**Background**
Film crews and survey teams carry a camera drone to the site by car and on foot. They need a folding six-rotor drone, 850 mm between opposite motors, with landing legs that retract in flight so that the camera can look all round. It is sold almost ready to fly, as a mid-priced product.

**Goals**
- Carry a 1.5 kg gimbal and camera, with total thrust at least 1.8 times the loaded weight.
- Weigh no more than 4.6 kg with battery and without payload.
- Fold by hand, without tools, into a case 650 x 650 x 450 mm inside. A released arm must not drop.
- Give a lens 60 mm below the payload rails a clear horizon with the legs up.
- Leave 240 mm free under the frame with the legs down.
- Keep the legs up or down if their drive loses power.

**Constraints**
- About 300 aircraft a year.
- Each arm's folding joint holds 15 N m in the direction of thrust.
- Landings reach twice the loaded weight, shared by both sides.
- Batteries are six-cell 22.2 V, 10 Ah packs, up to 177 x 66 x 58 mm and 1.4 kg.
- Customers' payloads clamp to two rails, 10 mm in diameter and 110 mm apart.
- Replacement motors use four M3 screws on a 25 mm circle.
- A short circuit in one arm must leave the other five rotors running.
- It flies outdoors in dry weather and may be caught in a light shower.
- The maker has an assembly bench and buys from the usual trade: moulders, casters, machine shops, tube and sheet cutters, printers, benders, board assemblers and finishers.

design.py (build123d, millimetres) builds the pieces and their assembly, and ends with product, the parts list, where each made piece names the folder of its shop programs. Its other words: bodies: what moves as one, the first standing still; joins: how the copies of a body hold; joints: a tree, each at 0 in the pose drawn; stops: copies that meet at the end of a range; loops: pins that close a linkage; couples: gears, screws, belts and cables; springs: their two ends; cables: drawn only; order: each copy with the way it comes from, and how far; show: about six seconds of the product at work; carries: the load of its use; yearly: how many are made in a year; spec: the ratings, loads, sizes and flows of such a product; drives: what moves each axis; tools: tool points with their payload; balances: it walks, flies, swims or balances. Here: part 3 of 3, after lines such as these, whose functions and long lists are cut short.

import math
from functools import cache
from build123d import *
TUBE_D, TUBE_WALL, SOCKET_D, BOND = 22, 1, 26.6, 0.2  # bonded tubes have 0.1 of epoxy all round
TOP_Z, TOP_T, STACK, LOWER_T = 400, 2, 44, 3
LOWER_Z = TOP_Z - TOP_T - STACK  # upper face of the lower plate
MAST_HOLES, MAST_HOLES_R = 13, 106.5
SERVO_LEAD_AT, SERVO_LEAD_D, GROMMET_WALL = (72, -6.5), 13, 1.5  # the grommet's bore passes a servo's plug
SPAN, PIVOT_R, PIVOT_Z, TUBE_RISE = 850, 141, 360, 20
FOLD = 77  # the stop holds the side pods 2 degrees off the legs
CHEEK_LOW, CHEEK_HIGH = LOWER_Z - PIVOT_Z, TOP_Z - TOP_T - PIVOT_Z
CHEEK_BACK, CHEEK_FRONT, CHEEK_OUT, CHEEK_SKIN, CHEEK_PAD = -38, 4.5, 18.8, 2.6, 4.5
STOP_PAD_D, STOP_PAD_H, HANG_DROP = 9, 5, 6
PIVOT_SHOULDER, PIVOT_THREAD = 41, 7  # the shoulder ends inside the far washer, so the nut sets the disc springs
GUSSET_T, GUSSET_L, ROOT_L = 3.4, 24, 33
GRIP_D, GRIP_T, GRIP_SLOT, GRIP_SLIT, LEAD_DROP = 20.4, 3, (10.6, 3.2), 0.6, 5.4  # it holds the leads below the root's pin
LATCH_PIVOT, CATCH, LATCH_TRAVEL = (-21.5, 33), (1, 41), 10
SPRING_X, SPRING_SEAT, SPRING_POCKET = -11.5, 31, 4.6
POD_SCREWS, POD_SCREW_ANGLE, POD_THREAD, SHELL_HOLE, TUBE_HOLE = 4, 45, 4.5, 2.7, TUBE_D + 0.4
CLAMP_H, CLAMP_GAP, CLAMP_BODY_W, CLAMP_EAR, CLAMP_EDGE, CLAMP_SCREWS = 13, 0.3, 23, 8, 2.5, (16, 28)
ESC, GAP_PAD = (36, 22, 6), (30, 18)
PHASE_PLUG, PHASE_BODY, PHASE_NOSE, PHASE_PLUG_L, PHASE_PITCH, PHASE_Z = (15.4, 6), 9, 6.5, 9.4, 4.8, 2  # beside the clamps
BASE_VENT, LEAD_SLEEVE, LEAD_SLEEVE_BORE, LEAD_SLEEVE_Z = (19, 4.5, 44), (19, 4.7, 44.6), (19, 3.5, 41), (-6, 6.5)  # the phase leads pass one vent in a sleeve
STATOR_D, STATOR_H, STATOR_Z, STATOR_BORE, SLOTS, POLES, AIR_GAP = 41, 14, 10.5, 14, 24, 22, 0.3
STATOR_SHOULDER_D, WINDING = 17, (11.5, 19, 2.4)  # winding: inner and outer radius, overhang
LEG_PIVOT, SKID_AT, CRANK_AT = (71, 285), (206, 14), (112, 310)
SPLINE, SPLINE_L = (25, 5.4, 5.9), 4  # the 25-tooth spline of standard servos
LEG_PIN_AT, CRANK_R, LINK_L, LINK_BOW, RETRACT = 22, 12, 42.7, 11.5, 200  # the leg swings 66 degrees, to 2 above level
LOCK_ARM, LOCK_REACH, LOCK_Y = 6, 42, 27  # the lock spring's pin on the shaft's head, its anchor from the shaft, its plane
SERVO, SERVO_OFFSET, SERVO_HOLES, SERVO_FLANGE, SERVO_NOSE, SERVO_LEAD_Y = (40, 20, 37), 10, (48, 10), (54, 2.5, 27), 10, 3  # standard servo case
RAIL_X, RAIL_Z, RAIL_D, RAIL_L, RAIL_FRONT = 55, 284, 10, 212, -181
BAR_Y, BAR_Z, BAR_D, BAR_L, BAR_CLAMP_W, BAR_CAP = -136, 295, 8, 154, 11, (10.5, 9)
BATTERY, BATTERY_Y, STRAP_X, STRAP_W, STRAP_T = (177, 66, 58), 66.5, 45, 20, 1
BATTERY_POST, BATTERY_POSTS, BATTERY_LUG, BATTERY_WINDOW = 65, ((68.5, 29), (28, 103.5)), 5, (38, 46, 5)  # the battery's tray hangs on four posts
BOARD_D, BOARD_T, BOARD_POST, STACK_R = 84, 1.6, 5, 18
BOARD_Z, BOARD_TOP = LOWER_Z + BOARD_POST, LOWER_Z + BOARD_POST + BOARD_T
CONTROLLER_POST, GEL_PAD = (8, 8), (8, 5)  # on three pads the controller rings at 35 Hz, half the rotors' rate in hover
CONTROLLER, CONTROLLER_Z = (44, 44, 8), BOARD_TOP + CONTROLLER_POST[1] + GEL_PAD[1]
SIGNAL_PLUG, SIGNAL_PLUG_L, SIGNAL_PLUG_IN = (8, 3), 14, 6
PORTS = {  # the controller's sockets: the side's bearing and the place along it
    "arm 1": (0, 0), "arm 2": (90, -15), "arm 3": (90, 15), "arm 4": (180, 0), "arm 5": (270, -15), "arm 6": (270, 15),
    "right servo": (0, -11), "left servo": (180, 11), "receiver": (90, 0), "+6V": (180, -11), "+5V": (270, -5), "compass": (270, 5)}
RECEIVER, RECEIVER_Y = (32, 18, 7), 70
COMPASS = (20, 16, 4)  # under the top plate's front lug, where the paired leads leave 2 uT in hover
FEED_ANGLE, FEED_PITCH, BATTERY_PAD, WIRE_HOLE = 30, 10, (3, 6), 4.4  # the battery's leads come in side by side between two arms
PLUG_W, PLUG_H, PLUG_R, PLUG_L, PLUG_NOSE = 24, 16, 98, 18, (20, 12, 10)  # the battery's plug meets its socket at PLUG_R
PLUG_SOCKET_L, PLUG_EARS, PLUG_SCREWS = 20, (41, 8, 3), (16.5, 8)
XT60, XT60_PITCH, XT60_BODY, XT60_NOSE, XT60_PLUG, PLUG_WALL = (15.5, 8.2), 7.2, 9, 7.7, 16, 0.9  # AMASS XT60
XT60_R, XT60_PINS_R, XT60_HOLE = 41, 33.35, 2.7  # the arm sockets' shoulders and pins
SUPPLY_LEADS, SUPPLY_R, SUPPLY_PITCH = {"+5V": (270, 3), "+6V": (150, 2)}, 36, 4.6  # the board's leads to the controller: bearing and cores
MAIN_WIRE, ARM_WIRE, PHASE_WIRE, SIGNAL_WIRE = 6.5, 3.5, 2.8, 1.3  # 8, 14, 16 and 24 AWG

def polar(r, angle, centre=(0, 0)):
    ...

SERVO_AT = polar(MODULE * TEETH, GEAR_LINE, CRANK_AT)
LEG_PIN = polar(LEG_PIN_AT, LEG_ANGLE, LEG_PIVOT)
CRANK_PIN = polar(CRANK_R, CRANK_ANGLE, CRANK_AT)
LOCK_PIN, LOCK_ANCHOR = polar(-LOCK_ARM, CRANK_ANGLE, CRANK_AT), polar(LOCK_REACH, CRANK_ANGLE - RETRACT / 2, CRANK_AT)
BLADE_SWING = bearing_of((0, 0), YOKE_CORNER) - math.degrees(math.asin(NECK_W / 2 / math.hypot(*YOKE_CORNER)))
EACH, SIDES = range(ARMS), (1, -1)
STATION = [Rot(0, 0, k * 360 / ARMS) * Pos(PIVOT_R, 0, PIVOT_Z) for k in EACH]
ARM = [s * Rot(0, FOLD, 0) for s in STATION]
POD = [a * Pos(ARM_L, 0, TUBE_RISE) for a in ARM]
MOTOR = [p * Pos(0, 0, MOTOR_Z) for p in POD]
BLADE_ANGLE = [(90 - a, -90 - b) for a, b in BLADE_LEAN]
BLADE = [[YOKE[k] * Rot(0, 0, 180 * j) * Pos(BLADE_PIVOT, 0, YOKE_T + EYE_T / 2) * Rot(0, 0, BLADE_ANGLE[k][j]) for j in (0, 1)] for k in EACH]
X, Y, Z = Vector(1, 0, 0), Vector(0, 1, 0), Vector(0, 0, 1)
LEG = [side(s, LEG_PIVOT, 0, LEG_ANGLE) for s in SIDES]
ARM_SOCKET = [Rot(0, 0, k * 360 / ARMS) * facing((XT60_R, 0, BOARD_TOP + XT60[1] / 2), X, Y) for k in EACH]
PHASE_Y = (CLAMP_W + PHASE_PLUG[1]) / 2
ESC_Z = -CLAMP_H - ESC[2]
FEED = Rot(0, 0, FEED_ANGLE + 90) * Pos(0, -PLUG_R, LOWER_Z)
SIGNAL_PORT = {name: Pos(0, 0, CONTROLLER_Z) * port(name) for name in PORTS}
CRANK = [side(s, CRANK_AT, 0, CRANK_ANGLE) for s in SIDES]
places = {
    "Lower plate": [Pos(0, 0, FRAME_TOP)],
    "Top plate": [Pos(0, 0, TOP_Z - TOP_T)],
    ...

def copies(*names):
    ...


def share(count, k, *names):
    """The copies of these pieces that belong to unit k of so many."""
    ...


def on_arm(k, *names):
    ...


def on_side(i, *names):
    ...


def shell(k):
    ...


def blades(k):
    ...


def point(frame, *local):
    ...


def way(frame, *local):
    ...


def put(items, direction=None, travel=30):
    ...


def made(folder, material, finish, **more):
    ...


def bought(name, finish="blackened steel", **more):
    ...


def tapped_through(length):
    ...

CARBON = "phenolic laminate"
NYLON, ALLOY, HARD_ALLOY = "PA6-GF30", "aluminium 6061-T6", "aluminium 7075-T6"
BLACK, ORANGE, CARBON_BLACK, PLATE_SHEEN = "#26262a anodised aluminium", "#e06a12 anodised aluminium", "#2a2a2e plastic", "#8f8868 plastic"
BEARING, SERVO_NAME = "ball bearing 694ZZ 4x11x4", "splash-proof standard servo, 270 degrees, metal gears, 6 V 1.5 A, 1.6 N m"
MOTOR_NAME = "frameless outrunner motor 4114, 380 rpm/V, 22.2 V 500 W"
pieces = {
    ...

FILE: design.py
    "Frame spacer": made("frame_spacer", HARD_ALLOY, BLACK),
    "Servo gear": made("servo_gear", HARD_ALLOY, ORANGE),
    "Crank gear": made("crank_gear", HARD_ALLOY, ORANGE),
    "Crank shaft": made("crank_shaft", "stainless steel 420", "stainless steel"),
    "Lock spring": made("lock_spring", "stainless steel 304", "stainless steel"),
    "Crank": made("crank", HARD_ALLOY, BLACK),
    "Link": made("link", HARD_ALLOY, BLACK),
    "Leg socket": made("leg_socket", NYLON, CARBON_BLACK),
    "Leg tube": made("leg_tube", CARBON, CARBON_BLACK),
    "Leg collar": made("leg_collar", ALLOY, BLACK),
    "Tee": made("tee", NYLON, CARBON_BLACK),
    "Skid": made("skid", CARBON, CARBON_BLACK),
    "Skid sleeve": made("skid_sleeve", "foam", "#24241f rubber"),
    "Rail": made("rail", CARBON, CARBON_BLACK),
    "Rail hanger": made("rail_hanger", ALLOY, BLACK),
    "Bar clamp": made("bar_clamp", ALLOY, BLACK),
    "Cross bar": made("cross_bar", CARBON, CARBON_BLACK),
    "Power board": made("power_board", "FR4", "black plastic"),
    **{name: bought(f"{size} with locking patch") for name, size in {  # every screw that goes into metal
        "Clamp screw": "ISO4762 M2.5x25", "Motor screw": "ISO10642 M3x10", "Shell screw": "ISO7380 M2.5x5", "Hub screw": "ISO7380 M3x14",
        "Blade screw": "ISO7380 M3x8", "Frame screw": "ISO7380 M2.5x10", "Foot screw": "ISO7380 M2.5x8", "Spacer screw": "ISO7380 M4x12",
        "Servo screw": "ISO7380 M4x8", "Gear screw": "ISO7380 M3x6", "Collar screw": "ISO4762 M2.5x10", "Pinch screw": "ISO4762 M2.5x10",
        "Hanger screw": "ISO7380 M2.5x6", "Post screw": "ISO7380 M3x8"}.items()},
    **{name: bought(size) for name, size in {
        "Top screw": "TAPPING 2.9x9.5", "Lower screw": "TAPPING 2.9x9.5", "Stack screw": "ISO7380 M3x16", "Socket screw": "ISO7380 M3x12",
        "Pivot nut": "ISO10511 M3", "Socket nut": "ISO10511 M3", "Nut washer": "ISO7089 M3", "Pivot washer": "ISO7089 M4",
        "Gear washer": "ISO7089 M3", "Shaft clip": "DIN6799 3.2", "Crank pin": "ISO2338 4x20", "Leg pin": "ISO2338 4x28"}.items()},
    **{name: bought(size, material="steel", grams=grams) for name, size, grams in (
        ("Latch axle", "hardened dowel pin DIN 6325 3x36", 2), ("Catch pin", "hardened dowel pin DIN 6325 3x36", 2),
        ("Root pin", "coiled spring pin ISO 8750 3x26", 0.9), ("Socket pin", "coiled spring pin ISO 8750 3x26", 0.9),
        ("Skid pin", "coiled spring pin ISO 8750 3x20", 0.7), ("Cross pin", "coiled spring pin ISO 8750 2x12", 0.2),
        ("Clamp pin", "coiled spring pin ISO 8750 2x4", 0.1), ("Stop pin", "hardened dowel pin DIN 6325 4x32", 3.1),
        ("Hook pin", "grooved pin with neck DIN 1469 3x8", 0.4), ("Hook anchor", "grooved pin with neck DIN 1469 3x12", 0.6))},
    "Pivot screw": bought("shoulder screw 4x41, made to length, thread M3, class 12.9", material="steel", grams=5,
                          threads=[{"male": True, "d": 3, "pitch": 0.5, "from": [0, 0, -PIVOT_SHOULDER], "to": [0, 0, -PIVOT_SHOULDER - PIVOT_THREAD]}]),
    "Disc spring": bought("disc spring 10x4.2x0.6, free height 0.85, 500 N at 0.66", material="spring steel", grams=0.3),
    "Preload washer": bought("wave spring washer 4.1x6x0.1, free height 1, 8 N at 0.5", "steel", material="spring steel", grams=0.02),
    "Wave washer": bought("wave spring washer 6.3x10x0.2, free height 1.2, 20 N at 0.6", "steel", material="spring steel", grams=0.1),
    "Bearing outer ring": bought(BEARING, "steel", material="steel", grams=1.2),
    "Bearing inner ring": bought(BEARING, "steel", material="steel", grams=0.5),
    "Stator": bought(MOTOR_NAME, "copper", material="steel", grams=84),
    "Lead sleeve": bought("silicone sleeving 10 x 0.5", "black rubber", material="silicone", grams=0.2),
    "Magnet ring": bought(MOTOR_NAME, "nickel", material="steel", grams=18),
    "Speed controller": bought("sealed opto speed controller (ESC) 6S 25.2 V 40 A, with its leads", "black plastic", grams=26),
    "Gap pad": bought("self-adhesive thermal gap pad 30x18x2, 3 W/m K", "grey rubber", material="silicone", grams=2),
    "Phase socket": bought("keyed three-pole connector with 3.5 mm bullets, 40 A, female", "black plastic", grams=2),
    "Phase plug": bought("keyed three-pole connector with 3.5 mm bullets, 40 A, male", "black plastic", grams=1.8),
    "End bush": bought("nylon end bush for a tube of 20 bore, 18 clear", "black plastic", material="PA6", grams=0.5),
    "Bush": bought("sintered bronze bush 6x8x5", "bronze", material="sintered bronze", grams=0.8),
    "Servo": bought(SERVO_NAME, "black plastic", grams=56),
    "Servo output": bought(SERVO_NAME, "steel", material="steel", grams=2.5, threads=[{"male": False, "d": 3, "pitch": 0.5, "from": [0, 0, SPLINE_L], "to": [0, 0, SPLINE_L - 7]}]),
    "Bar cap": bought("rubber tube cap 8 mm", "black rubber", material="rubber", grams=0.5),
    "Arm socket": bought("board connector XT60PW-F, 30 A continuous, 60 A peak", "black plastic", grams=3.6),
    "Arm plug": bought("cable connector XT60-M, 30 A continuous, 60 A peak", "black plastic", grams=3),
    "Board post": bought("nylon spacer 3.2x6x5", "black plastic", material="PA6", grams=0.1),
    "Controller post": bought("nylon spacer 8x8, tapped M3", "black plastic", material="PA6", grams=0.4, threads=tapped_through(CONTROLLER_POST[1])),
    "Gel pad": bought("self-adhesive damping gel pad 8x5, 0.4 N/mm", "black rubber", material="silicone", grams=0.3),
    "Flight controller": bought("flight controller with IMU and barometer, 8 PWM outputs, keyed sockets, 5 V 2 W", "black plastic", grams=22),
    "Signal plug": bought("keyed signal plug, up to four cores, 3 A", "black plastic", grams=0.4),
    "Receiver": bought("radio receiver 2.4 GHz S.BUS, 5 V 0.3 W", "black plastic", grams=8),
    "Compass": bought("remote compass module, I2C, 5 V 0.02 W", "black plastic", grams=2),
    "Servo grommet": bought("rubber grommet for a hole of 13 in a panel of 3", "black rubber", material="rubber", grams=0.6),
    "Battery post": bought("aluminium hex standoff 5.5x65, tapped M3", BLACK, material="aluminium", grams=3.8, threads=tapped_through(BATTERY_POST)),
    "Post sleeve": bought("silicone sleeving 6 x 0.5", "black rubber", material="silicone", grams=0.8),
    "Battery socket": bought("anti-spark connector 150 A, panel socket", "black plastic", grams=20),
    "Battery plug": bought("anti-spark connector 150 A, cable plug", "black plastic", grams=15),
    "Battery": bought("protected LiPo battery pack 6S 22.2 V 10 Ah 25C, with BMS, thermistor, 150 A fuse and 8 AWG leads", "#303034 plastic", grams=1400),
    "Strap": bought("hook-and-loop battery strap 20 mm", "black fabric", material="fabric", grams=5),
}

bodies, joints, stops, joins, loops, couples, springs, drives = {"frame": ["Lower plate-1"]}, [], [], [], [], [], [], []
unfolded = {f"fold {k + 1}": FOLD for k in EACH}

for k in EACH:
    n, station = k + 1, STATION[k]
    arm, latch, rotor = f"arm {n}", f"latch {n}", f"rotor {n}"
    one = lambda name: f"{name}-{n}"
    bodies[arm] = [shell(k), *on_arm(k, "Arm root", "Pivot bush", "Arm tube", "Root pin", "Lead grip", "End bush", "Tube clamp", "Clamp pin", "Clamp screw", "Motor mount", "Motor screw",
                                     "Pod cover", "Gap pad", "Speed controller", "Phase socket", "Phase plug", "Shell screw", "Motor base", "Lead sleeve", "Stator", "Bearing outer ring")]
    bodies[latch] = on_arm(k, "Latch", "Latch axle", "Catch pin")
    bodies[rotor] = on_arm(k, "Bell", "Bearing inner ring", "Motor shaft", "Shaft clip", "Preload washer", "Flux ring", "Magnet ring", "Yoke", "Yoke cap", "Hub screw", "Blade screw", "Wave washer")
    across, up = way(station, 0, -1, 0), way(MOTOR[k], 0, 0, 1)
    opened = {f"blade {n}{'ab'[j]}": -BLADE_ANGLE[k][j] for j in (0, 1)}
    joints += [
        {"name": latch, "type": "hinge", "on": "frame", "moves": latch, "at": point(station, LATCH_PIVOT[0], 0, LATCH_PIVOT[1]), "axis": across, "range": [0, LATCH_TRAVEL]},
        {"name": f"fold {n}", "type": "hinge", "on": "frame", "moves": arm, "at": point(station, 0, 0, 0), "axis": across, "range": [0, FOLD],
         "after": {latch: LATCH_TRAVEL}, "holds_by": [one("Catch pin"), one("Arm root")]},
        {"name": rotor, "type": "hinge", "on": arm, "moves": rotor, "at": point(MOTOR[k], 0, 0, 0), "axis": [v * (-1) ** k for v in up], "after": {f"fold {n}": FOLD, **opened}}]
    stops += [{"joint": latch, "at": end, "between": [one("Catch pin"), one("Left cheek")]} for end in (0, LATCH_TRAVEL)]
    stops += [{"joint": f"fold {n}", "at": end, "between": [one("Arm root"), one(stop)]} for end, stop in ((0, "Stop pin"), (FOLD, "Left cheek"))]
    for j, (name, to_open) in enumerate(opened.items()):
        blade, ends = blades(k)[j], [round(to_open + s * BLADE_SWING, 1) for s in (-1, 1)]
        other = list(opened)[1 - j]
        bodies[name] = [blade]
        joints.append({"name": name, "type": "hinge", "on": rotor, "moves": name, "at": point(BLADE[k][j], 0, 0, 0), "axis": up, "range": ends,
                       "after": {f"fold {n}": FOLD, other: opened[other]}, "holds_by": [on_arm(k, "Wave washer")[j], blade]})
        stops += [{"joint": name, "at": end, "between": [blade, one("Yoke")]} for end in ends]
    springs.append({"copy": one("Latch spring"), "from": [latch, point(station, SPRING_X, 0, SPRING_SEAT)], "to": ["frame", point(station, SPRING_X, 0, CHEEK_HIGH)]})
    drives.append({"joint": rotor, "by": [one("Stator"), one("Magnet ring")], "rated": 0.35, "peak": 0.55, "speed": 42000})
    joins += [[one(a), one(b), how] for a, b, how in (
        ("Latch axle", "Latch", "press"), ("Catch pin", "Latch", "press"), ("Arm tube", "Arm root", "glue"), ("Root pin", "Arm root", "press"),
        ("Stator", "Motor base", "glue"), ("Motor shaft", "Bell", "press"), ("Flux ring", "Bell", "glue"), ("Magnet ring", "Flux ring", "glue"),
        ("Lead sleeve", "Motor base", "press"), ("Lead grip", "Arm tube", "press"), ("End bush", "Arm tube", "press"), ("Gap pad", "Pod cover", "glue"),
        ("Arm plug", "Arm socket", "press"), ("Phase plug", "Phase socket", "press"))]  # plugs are held by their sprung contacts, and pulled by hand
    upper_clamp, lower_clamp = on_arm(k, "Tube clamp")
    joins += [[one("Arm socket"), "Power board-1", "solder"], [one("Clamp pin"), lower_clamp, "press"], [one("Phase socket"), upper_clamp, "glue"],
              [one("Speed controller"), lower_clamp, "glue"]]  # a heat-conducting adhesive makes the clamp its heat sink
    joins += [[bush, one("Arm root"), "press"] for bush in on_arm(k, "Pivot bush")]
    joins += [[clip, one("Motor shaft"), "snap"] for clip in on_arm(k, "Shaft clip")]
    joins += [[ring, one("Motor base"), "press"] for ring in on_arm(k, "Bearing outer ring")]

for i, (s, hand) in enumerate(zip(SIDES, ("right", "left"))):
    one = lambda name: f"{name}-{i + 1}"
    servo, crank, link, leg = (f"{hand} {part}" for part in ("retract", "crank", "link", "leg"))
    bodies[servo] = on_side(i, "Servo output", "Servo gear", "Gear washer", "Gear screw")
    bodies[crank] = on_side(i, "Crank", "Crank shaft", "Crank gear", "Cross pin", "Crank pin", "Hook pin")
    bodies[link] = on_side(i, "Link", "Leg pin")
    bodies[leg] = on_side(i, "Leg socket", "Leg tube", "Socket pin", "Leg collar", "Collar screw", "Tee", "Skid", "Skid pin", "Skid sleeve")
    hinge = lambda name, on, where, sense=1: {"name": name, "type": "hinge", "on": on, "moves": name, "at": [s * where[0], 0, where[1]], "axis": [0, -s * sense, 0]}
    joints += [hinge(servo, "frame", SERVO_AT) | {"range": [0, RETRACT], "after": unfolded, "lifted": True},
               hinge(crank, "frame", CRANK_AT), hinge(link, crank, CRANK_PIN), hinge(leg, "frame", LEG_PIVOT)]
    couples.append({"follows": crank, "drive": servo, "ratio": -1, "between": [one("Crank gear"), one("Servo gear")]})
    loops.append({"between": [link, leg], "at": [s * LEG_PIN[0], 0, LEG_PIN[1]], "axis": [0, 1, 0]})
    stops += [{"joint": servo, "at": end, "between": [one("Crank"), on_side(i, "Frame spacer")[1]]} for end in (0, RETRACT)]
    springs.append({"copy": one("Lock spring"), "from": [crank, [s * LOCK_PIN[0], LOCK_Y, LOCK_PIN[1]]], "to": ["frame", [s * LOCK_ANCHOR[0], LOCK_Y, LOCK_ANCHOR[1]]]})
    drives.append({"joint": servo, "by": [one("Servo"), one("Servo output")], "rated": 0.8, "peak": 1.6, "speed": 300})
    joins += [[one(a), one(b), how] for a, b, how in (
        ("Crank pin", "Crank", "press"), ("Leg pin", "Link", "press"), ("Leg tube", "Leg socket", "glue"), ("Leg tube", "Tee", "glue"), ("Skid", "Tee", "glue"),
        ("Skid pin", "Tee", "press"), ("Hook pin", "Crank shaft", "press"), ("Leg collar", "Leg tube", "clamp"),
        ("Bar clamp", "Rail", "clamp"))]  # slackened, it slides along the rail to balance the payload
    joins += [[pin, one(hub), "press"] for pin, hub in zip(on_side(i, "Cross pin", "Socket pin"), ("Crank", "Crank gear", "Leg socket", "Tee"))]
    joins += [[bush, frame, "press"] for bush, frame in zip(on_side(i, "Bush"), on_side(i, "Leg frame"))]
    joins += [[foam, one("Skid"), "press"] for foam in on_side(i, "Skid sleeve")]
    joins += [[hanger, one("Rail"), "clamp"] for hanger in on_side(i, "Rail hanger")]
    joins += [[one("Bar clamp"), "Cross bar-1", "glue"], [one("Bar cap"), "Cross bar-1", "press"], [one("Hook anchor"), on_side(i, "Leg frame")[1], "press"]]
joins += [["Receiver-1", "Lower plate-1", "glue"], ["Compass-1", "Top plate-1", "glue"],  # on foam tape
          ["Battery plug-1", "Battery socket-1", "press"]]  # held by its sprung contacts, and pulled by hand as the main switch
joins += [[pad, other, "glue"] for pad, post in zip(copies("Gel pad"), copies("Controller post")) for other in (post, "Flight controller-1")]
joins += [[plug, "Flight controller-1", "press"] for plug in copies("Signal plug")]
joins += [[cover, post, "press"] for cover, post in zip(copies("Post sleeve"), copies("Battery post"))]
joins += [[ring, "Lower plate-1", "snap"] for ring in copies("Servo grommet")]
joins += [[strap, "Battery-1", "tie"] for strap in copies("Strap")]  # drawn tight through a buckle and shut by hook and loop


def along_own_axis(items, travel):
    """Screws, nuts and pins go in along their own z."""
    return [put(copy, way(places[name][int(number) - 1], 0, 0, 1), travel) for copy in items for name, _, number in [copy.rpartition("-")]]


def hinge_steps(k):
    left, right = way(STATION[k], 0, 1, 0), way(STATION[k], 0, -1, 0)
    return [put(on_arm(k, "Latch")), put(on_arm(k, "Latch axle", "Catch pin"), left, 30), put(on_arm(k, "Left cheek"), left),
            put(on_arm(k, "Stop pin"), right, 40), put(on_arm(k, "Right cheek"), right)]


def arm_steps(k):
    """The pod is built upside down. The speed controller's leads are first laid out through the shell's side and through the tube, which then slides in along them.
    They are drawn through as the lower clamp goes on with the controller and its phase plug; the lead grip, the root's pin and the cover come last."""
    n = k + 1
    up, down, out, back = (way(POD[k], *v) for v in (Z, -Z, X, -X))
    outer, inner = on_arm(k, "Bearing outer ring"), on_arm(k, "Bearing inner ring")
    mine = lambda *names: on_arm(k, *names)
    (lower_clip, upper_clip), (upper_clamp, lower_clamp) = mine("Shaft clip"), mine("Tube clamp")
    return [
        {"group": f"bell {n}", "steps": [put(mine("Bell")), put(mine("Motor shaft"), down, 20), put(upper_clip, back, 30), put(mine("Flux ring"), down),
                                         put(mine("Magnet ring"), down), put(mine("Preload washer"), down, 40)]},
        {"group": f"motor {n}", "steps": [put(mine("Motor base")), put([outer[0], inner[0]], down, 10), put([outer[1], inner[1]], up, 10), put(mine("Stator"), up),
                                          put(f"@bell {n}", up, 40), put(lower_clip, back, 30), put(mine("Lead sleeve"), down, 15),
                                          put(mine("Motor mount"), down, 10), put(mine("Motor screw"), down, 15)]},
        {"group": f"controller {n}", "steps": [put(lower_clamp), put(mine("Clamp pin"), down, 10), put(mine("Speed controller"), down, 10)]},
        {"group": f"drive {n}", "steps": [put(f"@motor {n}"), put(upper_clamp, down, 15), put(mine("Phase socket"), down, 20)]},
        {"group": f"boom {n}", "steps": [put(mine("Arm root")), *along_own_axis(mine("Pivot bush"), 20), put(mine("Arm tube"), out, 40), put(mine("End bush"), out, 10)]},
        {"group": f"cover {n}", "steps": [put(mine("Pod cover")), put(mine("Gap pad"), up, 10)]},
        {"group": f"arm {n}", "steps": [
            put(f"@drive {n}"), put(shell(k), down, 45), *along_own_axis(mine("Shell screw")[:POD_SCREWS], 8), put(f"@boom {n}", back, 45),
            put(f"@controller {n}", down, 30), put(mine("Phase plug"), down, 30), put(mine("Clamp screw"), down, 45),
            put(mine("Lead grip"), back, 30), *along_own_axis(mine("Root pin"), 30), put(f"@cover {n}", down, 15), *along_own_axis(mine("Shell screw")[POD_SCREWS:], 8),
            put(mine("Yoke"), up, 10), put(blades(k), up, 15), put(mine("Wave washer"), up, 10),
            put(mine("Yoke cap"), up, 10), put(mine("Hub screw", "Blade screw"), up, 20)]}]


def hanging_steps(k):
    """The arm comes in a little low, so that its tails pass under the stop pin, and is lifted onto its pivot."""
    n, left, right = k + 1, way(STATION[k], 0, 1, 0), way(STATION[k], 0, -1, 0)
    (head_washer, far_washer), discs = on_arm(k, "Pivot washer"), on_arm(k, "Disc spring")
    return [{"put": [f"@arm {n}"], "path": [way(ARM[k], HANG_DROP, 0, 0), way(ARM[k], 0, 0, 45)]},
            {"group": f"pivot {n}", "steps": [put(on_arm(k, "Pivot screw")), *(put(disc, right, 50) for disc in reversed(discs)), put(head_washer, right, 50)]},
            put(f"@pivot {n}", left, 50), *along_own_axis([far_washer, *on_arm(k, "Nut washer", "Pivot nut")], 12), put(on_arm(k, "Arm plug"), way(STATION[k], 1, 0, 0), 15)]


def retract_steps(i):
    mine = lambda *names: on_side(i, *names)
    front, back, down, crank = -Y, Y, way(LEG[i], 1, 0, 0), CRANK[i]
    across = way(places["Crank"][i], 0, 1, 0)
    frames, bushes, spacer_screws, pins, foams = mine("Leg frame"), mine("Bush"), mine("Spacer screw"), mine("Cross pin"), mine("Skid sleeve")
    return [
        {"group": f"leg {i + 1}", "steps": [
            put(mine("Leg socket")), put(mine("Leg tube"), down, 40), put(mine("Leg collar"), down, 200), *along_own_axis(mine("Collar screw"), 15),
            put(mine("Tee"), down, 30), put(mine("Skid"), front, 250), *along_own_axis(mine("Socket pin", "Skid pin"), 30), put(foams[0], front, 85), put(foams[1], back, 85)]},
        {"group": f"rear frame {i + 1}", "steps": [put(frames[1]), put(bushes[1], back, 10), put(mine("Hook anchor"), back, 15)]},
        {"group": f"shaft {i + 1}", "steps": [put(mine("Crank shaft")), put(mine("Hook pin"), back, 10)]},
        {"group": f"linkage {i + 1}", "steps": [put(mine("Crank")), put(mine("Link"), way(crank, 1, 0, 0), 25),
                                                put(mine("Crank pin"), front, 25), put(f"@leg {i + 1}", down, 50), put(mine("Leg pin"), front, 35)]},
        {"group": f"retract {i + 1}", "steps": [
            put(frames[0]), put(bushes[0], front, 10), put(mine("Frame spacer"), back, 10), put(spacer_screws[:2], front, 15),
            put(f"@linkage {i + 1}", back, 40), put(f"@rear frame {i + 1}", back, 15), put(spacer_screws[2:], back, 15),
            put(f"@shaft {i + 1}", back, 65), put(mine("Crank gear"), front, 25), put(pins[0], across, 20), put(pins[1], across, 20), put(mine("Lock spring"), back, 10),
            put(mine("Servo", "Servo output"), Z, 30), put(mine("Servo screw"), front, 25),
            put(mine("Servo gear"), front, 10), put(mine("Gear washer"), front, 10), put(mine("Gear screw"), front, 15)]}]


order = [step for k in EACH for step in ({"group": f"hinge {k + 1}", "steps": hinge_steps(k)}, *arm_steps(k))]
order += [step for i in (0, 1) for step in retract_steps(i)]
order += [
    put("Lower plate-1"), put(copies("Servo grommet"), Z, 10), put("Battery socket-1", Z), put(copies("Socket screw"), -Z, 15), put(copies("Socket nut"), Z, 10),
    put([f"@hinge {k + 1}" for k in EACH], Z), put(copies("Lower screw"), -Z, 15),
    put(copies("Stack screw"), -Z, 20), put(copies("Board post"), Z, 20), put("Power board-1", Z, 20), put(copies("Arm socket"), Z, 10), put(copies("Controller post"), Z, 15),
    put(copies("Gel pad"), Z, 10), put("Flight controller-1", Z), put("Receiver-1", Z, 50),
    put(["@retract 1", "@retract 2"], -Z), put(copies("Frame screw"), Z, 15), put(copies("Battery post"), -Z, 20), put(share(2, 0, "Post screw"), Z, 15),
    put(copies("Post sleeve"), -Z, BATTERY_POST),
    *(step for k in EACH for step in hanging_steps(k)), *along_own_axis(copies("Signal plug"), 10),  # every lead is plugged in while the hub is open
    {"group": "lid", "steps": [put("Top plate-1"), put("Compass-1", -Z, 10)]}, put(copies("Latch spring"), Z, 15), put("@lid", Z), put(copies("Top screw"), Z, 15),
    {"group": "tray", "steps": [put("Tray-1"), put(copies("Rail hanger"), -Z), put(copies("Hanger screw"), Z, 10)]}, put("@tray", -Z, 80), put(copies("Foot screw"), -Z, 12),
    put(copies("Rail"), -Y, RAIL_L), put(copies("Bar clamp"), -Y, 60), put("Cross bar-1", X, BAR_L), *along_own_axis(copies("Bar cap", "Pinch screw"), 12),
    put("Battery tray-1", -Z), put(share(2, 1, "Post screw"), -Z, 12),
    put("Battery-1", X, 180), {"put": copies("Strap"), "in_place": "threaded"}, put("Battery plug-1", way(FEED, 0, -1, 0), 20)]


def cable(d, *points):
    """points: (body, frame, place in the frame, heading in the frame)."""
    route = [[body, point(frame, *at), way(frame, *Vector(heading).normalized())] for body, frame, at, heading in points]
    return {"d": d, "finish": "black rubber", "through": route}


CONTROLLER_MID = CONTROLLER_Z + CONTROLLER[2] / 2


def side_by_side(count, pitch=SIGNAL_WIRE + 0.1):
    return [(i - (count - 1) / 2) * pitch for i in range(count)]


def at_plug(name, offset, sense=-1):
    """Where a core meets its plug on the flight controller; sense 1 leaves it."""
    return "frame", SIGNAL_PORT[name], (offset, 0, SIGNAL_PLUG_L), Z * sense


def in_hub(*points, angle=0):
    return [("frame", Rot(0, 0, angle), at, heading) for at, heading in points]


def arm_lead(k, d, y, *start):
    """From the hub over the pivot, through the grip in the root, under the root's pin, and through the end bush down to the speed controller.
    It is drawn with the arm folded, when its way is longest; raised, it leaves 20 mm of slack in the hub."""
    arm, bend = f"arm {k + 1}", 3 * ARM_WIRE + 0.5
    wrap, high, drop = TUBE_RISE - LEAD_DROP, TUBE_D / 5, ESC[0] / 2 - 2.3
    return cable(d, *start, ("frame", STATION[k], (CHEEK_BACK, y, wrap), X), ("frame", STATION[k], (-3, y, wrap), X), (arm, ARM[k], (0, y, wrap), X),
                 (arm, ARM[k], (ROOT_L + 10, y, wrap), X), (arm, POD[k], (drop - bend, y, high), X), (arm, POD[k], (drop, y, high - bend), -Z), (arm, POD[k], (drop, y, -CLAMP_H), -Z))


def phase_leads(k, x):
    """From the speed controller to its plug, and from the socket through the vents of mount and motor base to the winding."""
    arm, y = f"arm {k + 1}", math.sqrt(BASE_VENT[0] ** 2 - x**2)
    return [cable(PHASE_WIRE, (arm, POD[k], (x, ESC[1] / 2, ESC_Z + ESC[2] / 2), Y), (arm, POD[k], (x, PHASE_Y, PHASE_Z - PHASE_PLUG_L), Z)),
            cable(PHASE_WIRE, (arm, POD[k], (x, y, PHASE_Z + PHASE_BODY), Z), (arm, MOTOR[k], (x, y, STATOR_Z - WINDING[2]), Z))]


def battery_leads(s):
    """From the pack's right end up to its plug, and from the socket flat over the board, where the bare end is turned down into its hole."""
    y, z, bend, low = s * FEED_PITCH / 2, LOWER_Z + PLUG_H / 2, 3 * MAIN_WIRE + 1.5, BOARD_TOP + MAIN_WIRE / 2
    turn = polar(y, FEED_ANGLE + 90, polar(PLUG_R + PLUG_L + bend, FEED_ANGLE))
    from_pack = in_hub(((BATTERY[0] / 2, turn[1], z - 2 * bend), X), ((turn[0] - bend, turn[1], z - 2 * bend), X), ((*turn, z - bend), Z))
    return [cable(MAIN_WIRE, *from_pack, *in_hub(((PLUG_R + PLUG_L, y, z), -X), angle=FEED_ANGLE)),
            cable(MAIN_WIRE, *in_hub(((PLUG_R - PLUG_SOCKET_L, y, z), -X), ((BOARD_D / 2 + 5, y, low), -X), ((STACK_R + 5, y, low), -X), ((BATTERY_PAD[0], s * BATTERY_PAD[1], low), -X), angle=FEED_ANGLE))]


def servo_core(s, name, offset):
    x, y, z, bend = SERVO_LEAD_AT[0], SERVO_LEAD_AT[1] - 2 + offset, SERVO_AT[1], 10
    return cable(SIGNAL_WIRE, *in_hub(((s * (SERVO_AT[0] - SERVO_OFFSET - SERVO[0] / 2), SERVO_LEAD_Y + offset, z), X * -s), ((s * x, y, z + bend), Z), ((s * x, y, CONTROLLER_MID - bend), Z),
                                      ((s * (x - bend), y - 1, CONTROLLER_MID), X * -s)), at_plug(name, s * offset))


def supply_cores(rail, *via):
    """From their holes in the power board up to the flight controller. via: (radius, place across, heading) of a loop on the way."""
    angle, count = SUPPLY_LEADS[rail]
    cores = []
    for hole, offset in zip(side_by_side(count, SUPPLY_PITCH), side_by_side(count)):
        loop = [((r - offset * math.sin(math.radians(heading)), y + offset * math.cos(math.radians(heading)), CONTROLLER_MID), (*polar(1, heading), 0)) for r, y, heading in via]
        rise = [((SUPPLY_R, hole, BOARD_TOP), Z), ((SUPPLY_R, offset + (0 if via else PORTS[rail][1]), CONTROLLER_MID - 6), Z)]
        cores.append(cable(SIGNAL_WIRE, *in_hub(*rise, *loop, angle=angle), at_plug(rail, -offset if via else offset)))
    return cores


def receiver_core(x):
    return cable(SIGNAL_WIRE, *in_hub(((x, RECEIVER_Y - 6, LOWER_Z + RECEIVER[2]), Z), ((x, RECEIVER_Y - 22, CONTROLLER_MID), -Y)), at_plug("receiver", -x))


def compass_core(x):
    return cable(SIGNAL_WIRE, *in_hub(((x, COMPASS[1] / 2 - MAST_HOLES_R, TOP_Z - TOP_T - COMPASS[2] / 2), Y)), at_plug("compass", x))


# Rails
#   22.2 V, 33 A in hover, 110 A at full thrust, 135 A at most: battery with its BMS and 150 A fuse, 8 AWG silicone leads, anti-spark plug, power board.
#     Pulling the plug cuts every drive.
#   5 V, 1 A: 2 A fuse and step-down U1 on the power board, to the flight controller, which feeds receiver and compass.
#   6 V, 3 A: 2 A fuse and step-down U2 on the power board, to the flight controller's servo rail.
# Drives and sensors
#   Rotors 1 to 6: a 40 A speed controller in each pod, 22.5 A at most, by a 30 A fuse of its own, an XT60 plug and 14 AWG; a short in one arm leaves five rotors turning.
#     A two-core signal lead, laced to the power pair, comes from outputs 1 to 6; three phase leads go through a keyed plug to the stator.
#     The controller senses the rotor by back voltage, so there is no encoder or brake.
#   Retracts: each servo has its driver and potentiometer inside; a three-core lead comes from outputs 7 and 8.
#   Gyros, accelerometers and barometer are in the flight controller; the compass has a four-core lead. The receiver's S.BUS lead carries the disarm command.
#   An 11 to 1 divider on the power board sends the battery's voltage by the third core of the 5 V lead, so that it lands before the cells are run down.
cables = [lead for s in SIDES for lead in battery_leads(s)]
cables += [servo_core(s, name, y) for s, name in zip(SIDES, ("right servo", "left servo")) for y in side_by_side(3)]
cables += supply_cores("+5V") + supply_cores("+6V", (43, 0, 0), (48.4, 7.1, 105), (40.2, 10.5, 210))
cables += [receiver_core(x) for x in side_by_side(3)] + [compass_core(x) for x in side_by_side(4)]
for k in EACH:
    cables += [arm_lead(k, ARM_WIRE, y, ("frame", ARM_SOCKET[k], (y, 0, XT60_PLUG), Z)) for y in side_by_side(2, XT60_PITCH)]
    cables += [arm_lead(k, SIGNAL_WIRE, y, at_plug(f"arm {k + 1}", y, 1), ("frame", STATION[k], (XT60_R + 2 * XT60_PLUG - PIVOT_R, y, CONTROLLER_MID - PIVOT_Z), X)) for y in side_by_side(2)]
    cables += [lead for x in side_by_side(3, PHASE_PITCH) for lead in phase_leads(k, x)]

latches = lambda angle: {f"latch {k + 1}": angle for k in EACH}
spin = lambda angle: {f"rotor {k + 1}": angle for k in EACH}
show = [{"move": latches(LATCH_TRAVEL), "seconds": 0.3}, {"move": unfolded, "seconds": 1.5}, {"move": latches(0), "seconds": 0.2},
        {"move": {f"blade {k + 1}{'ab'[j]}": -BLADE_ANGLE[k][j] for k in EACH for j in (0, 1)}, "seconds": 0.8},
        {"move": spin(720), "seconds": 1, "steady": True},
        {"move": spin(2160) | {"right retract": RETRACT, "left retract": RETRACT}, "seconds": 1.4, "steady": True},
        {"move": spin(3240) | {"right retract": 0, "left retract": 0}, "seconds": 1.1, "steady": True}]

product = {
    "name": "Folding hexacopter, 850 mm",
    "yearly": 300,
    "pieces": pieces, "bodies": bodies, "joins": joins, "joints": joints, "stops": stops, "loops": loops, "couples": couples,
    "springs": springs, "drives": drives, "cables": cables, "order": order, "show": show,
    "balances": True,
    "tools": [{"on": "Cross bar-1", "at": [0, BAR_Y, BAR_Z], "payload_kg": 1.5}],
    "carries": [{"on": ["Cross bar-1"], "newtons": 15}],
    "spec": {"grams": 4600, "volts": 22.2, "loads": [{"joint": "fold 1", "newton_metres": 15}], "mates": [["Motor mount-1", "PCD 25"]]},
}
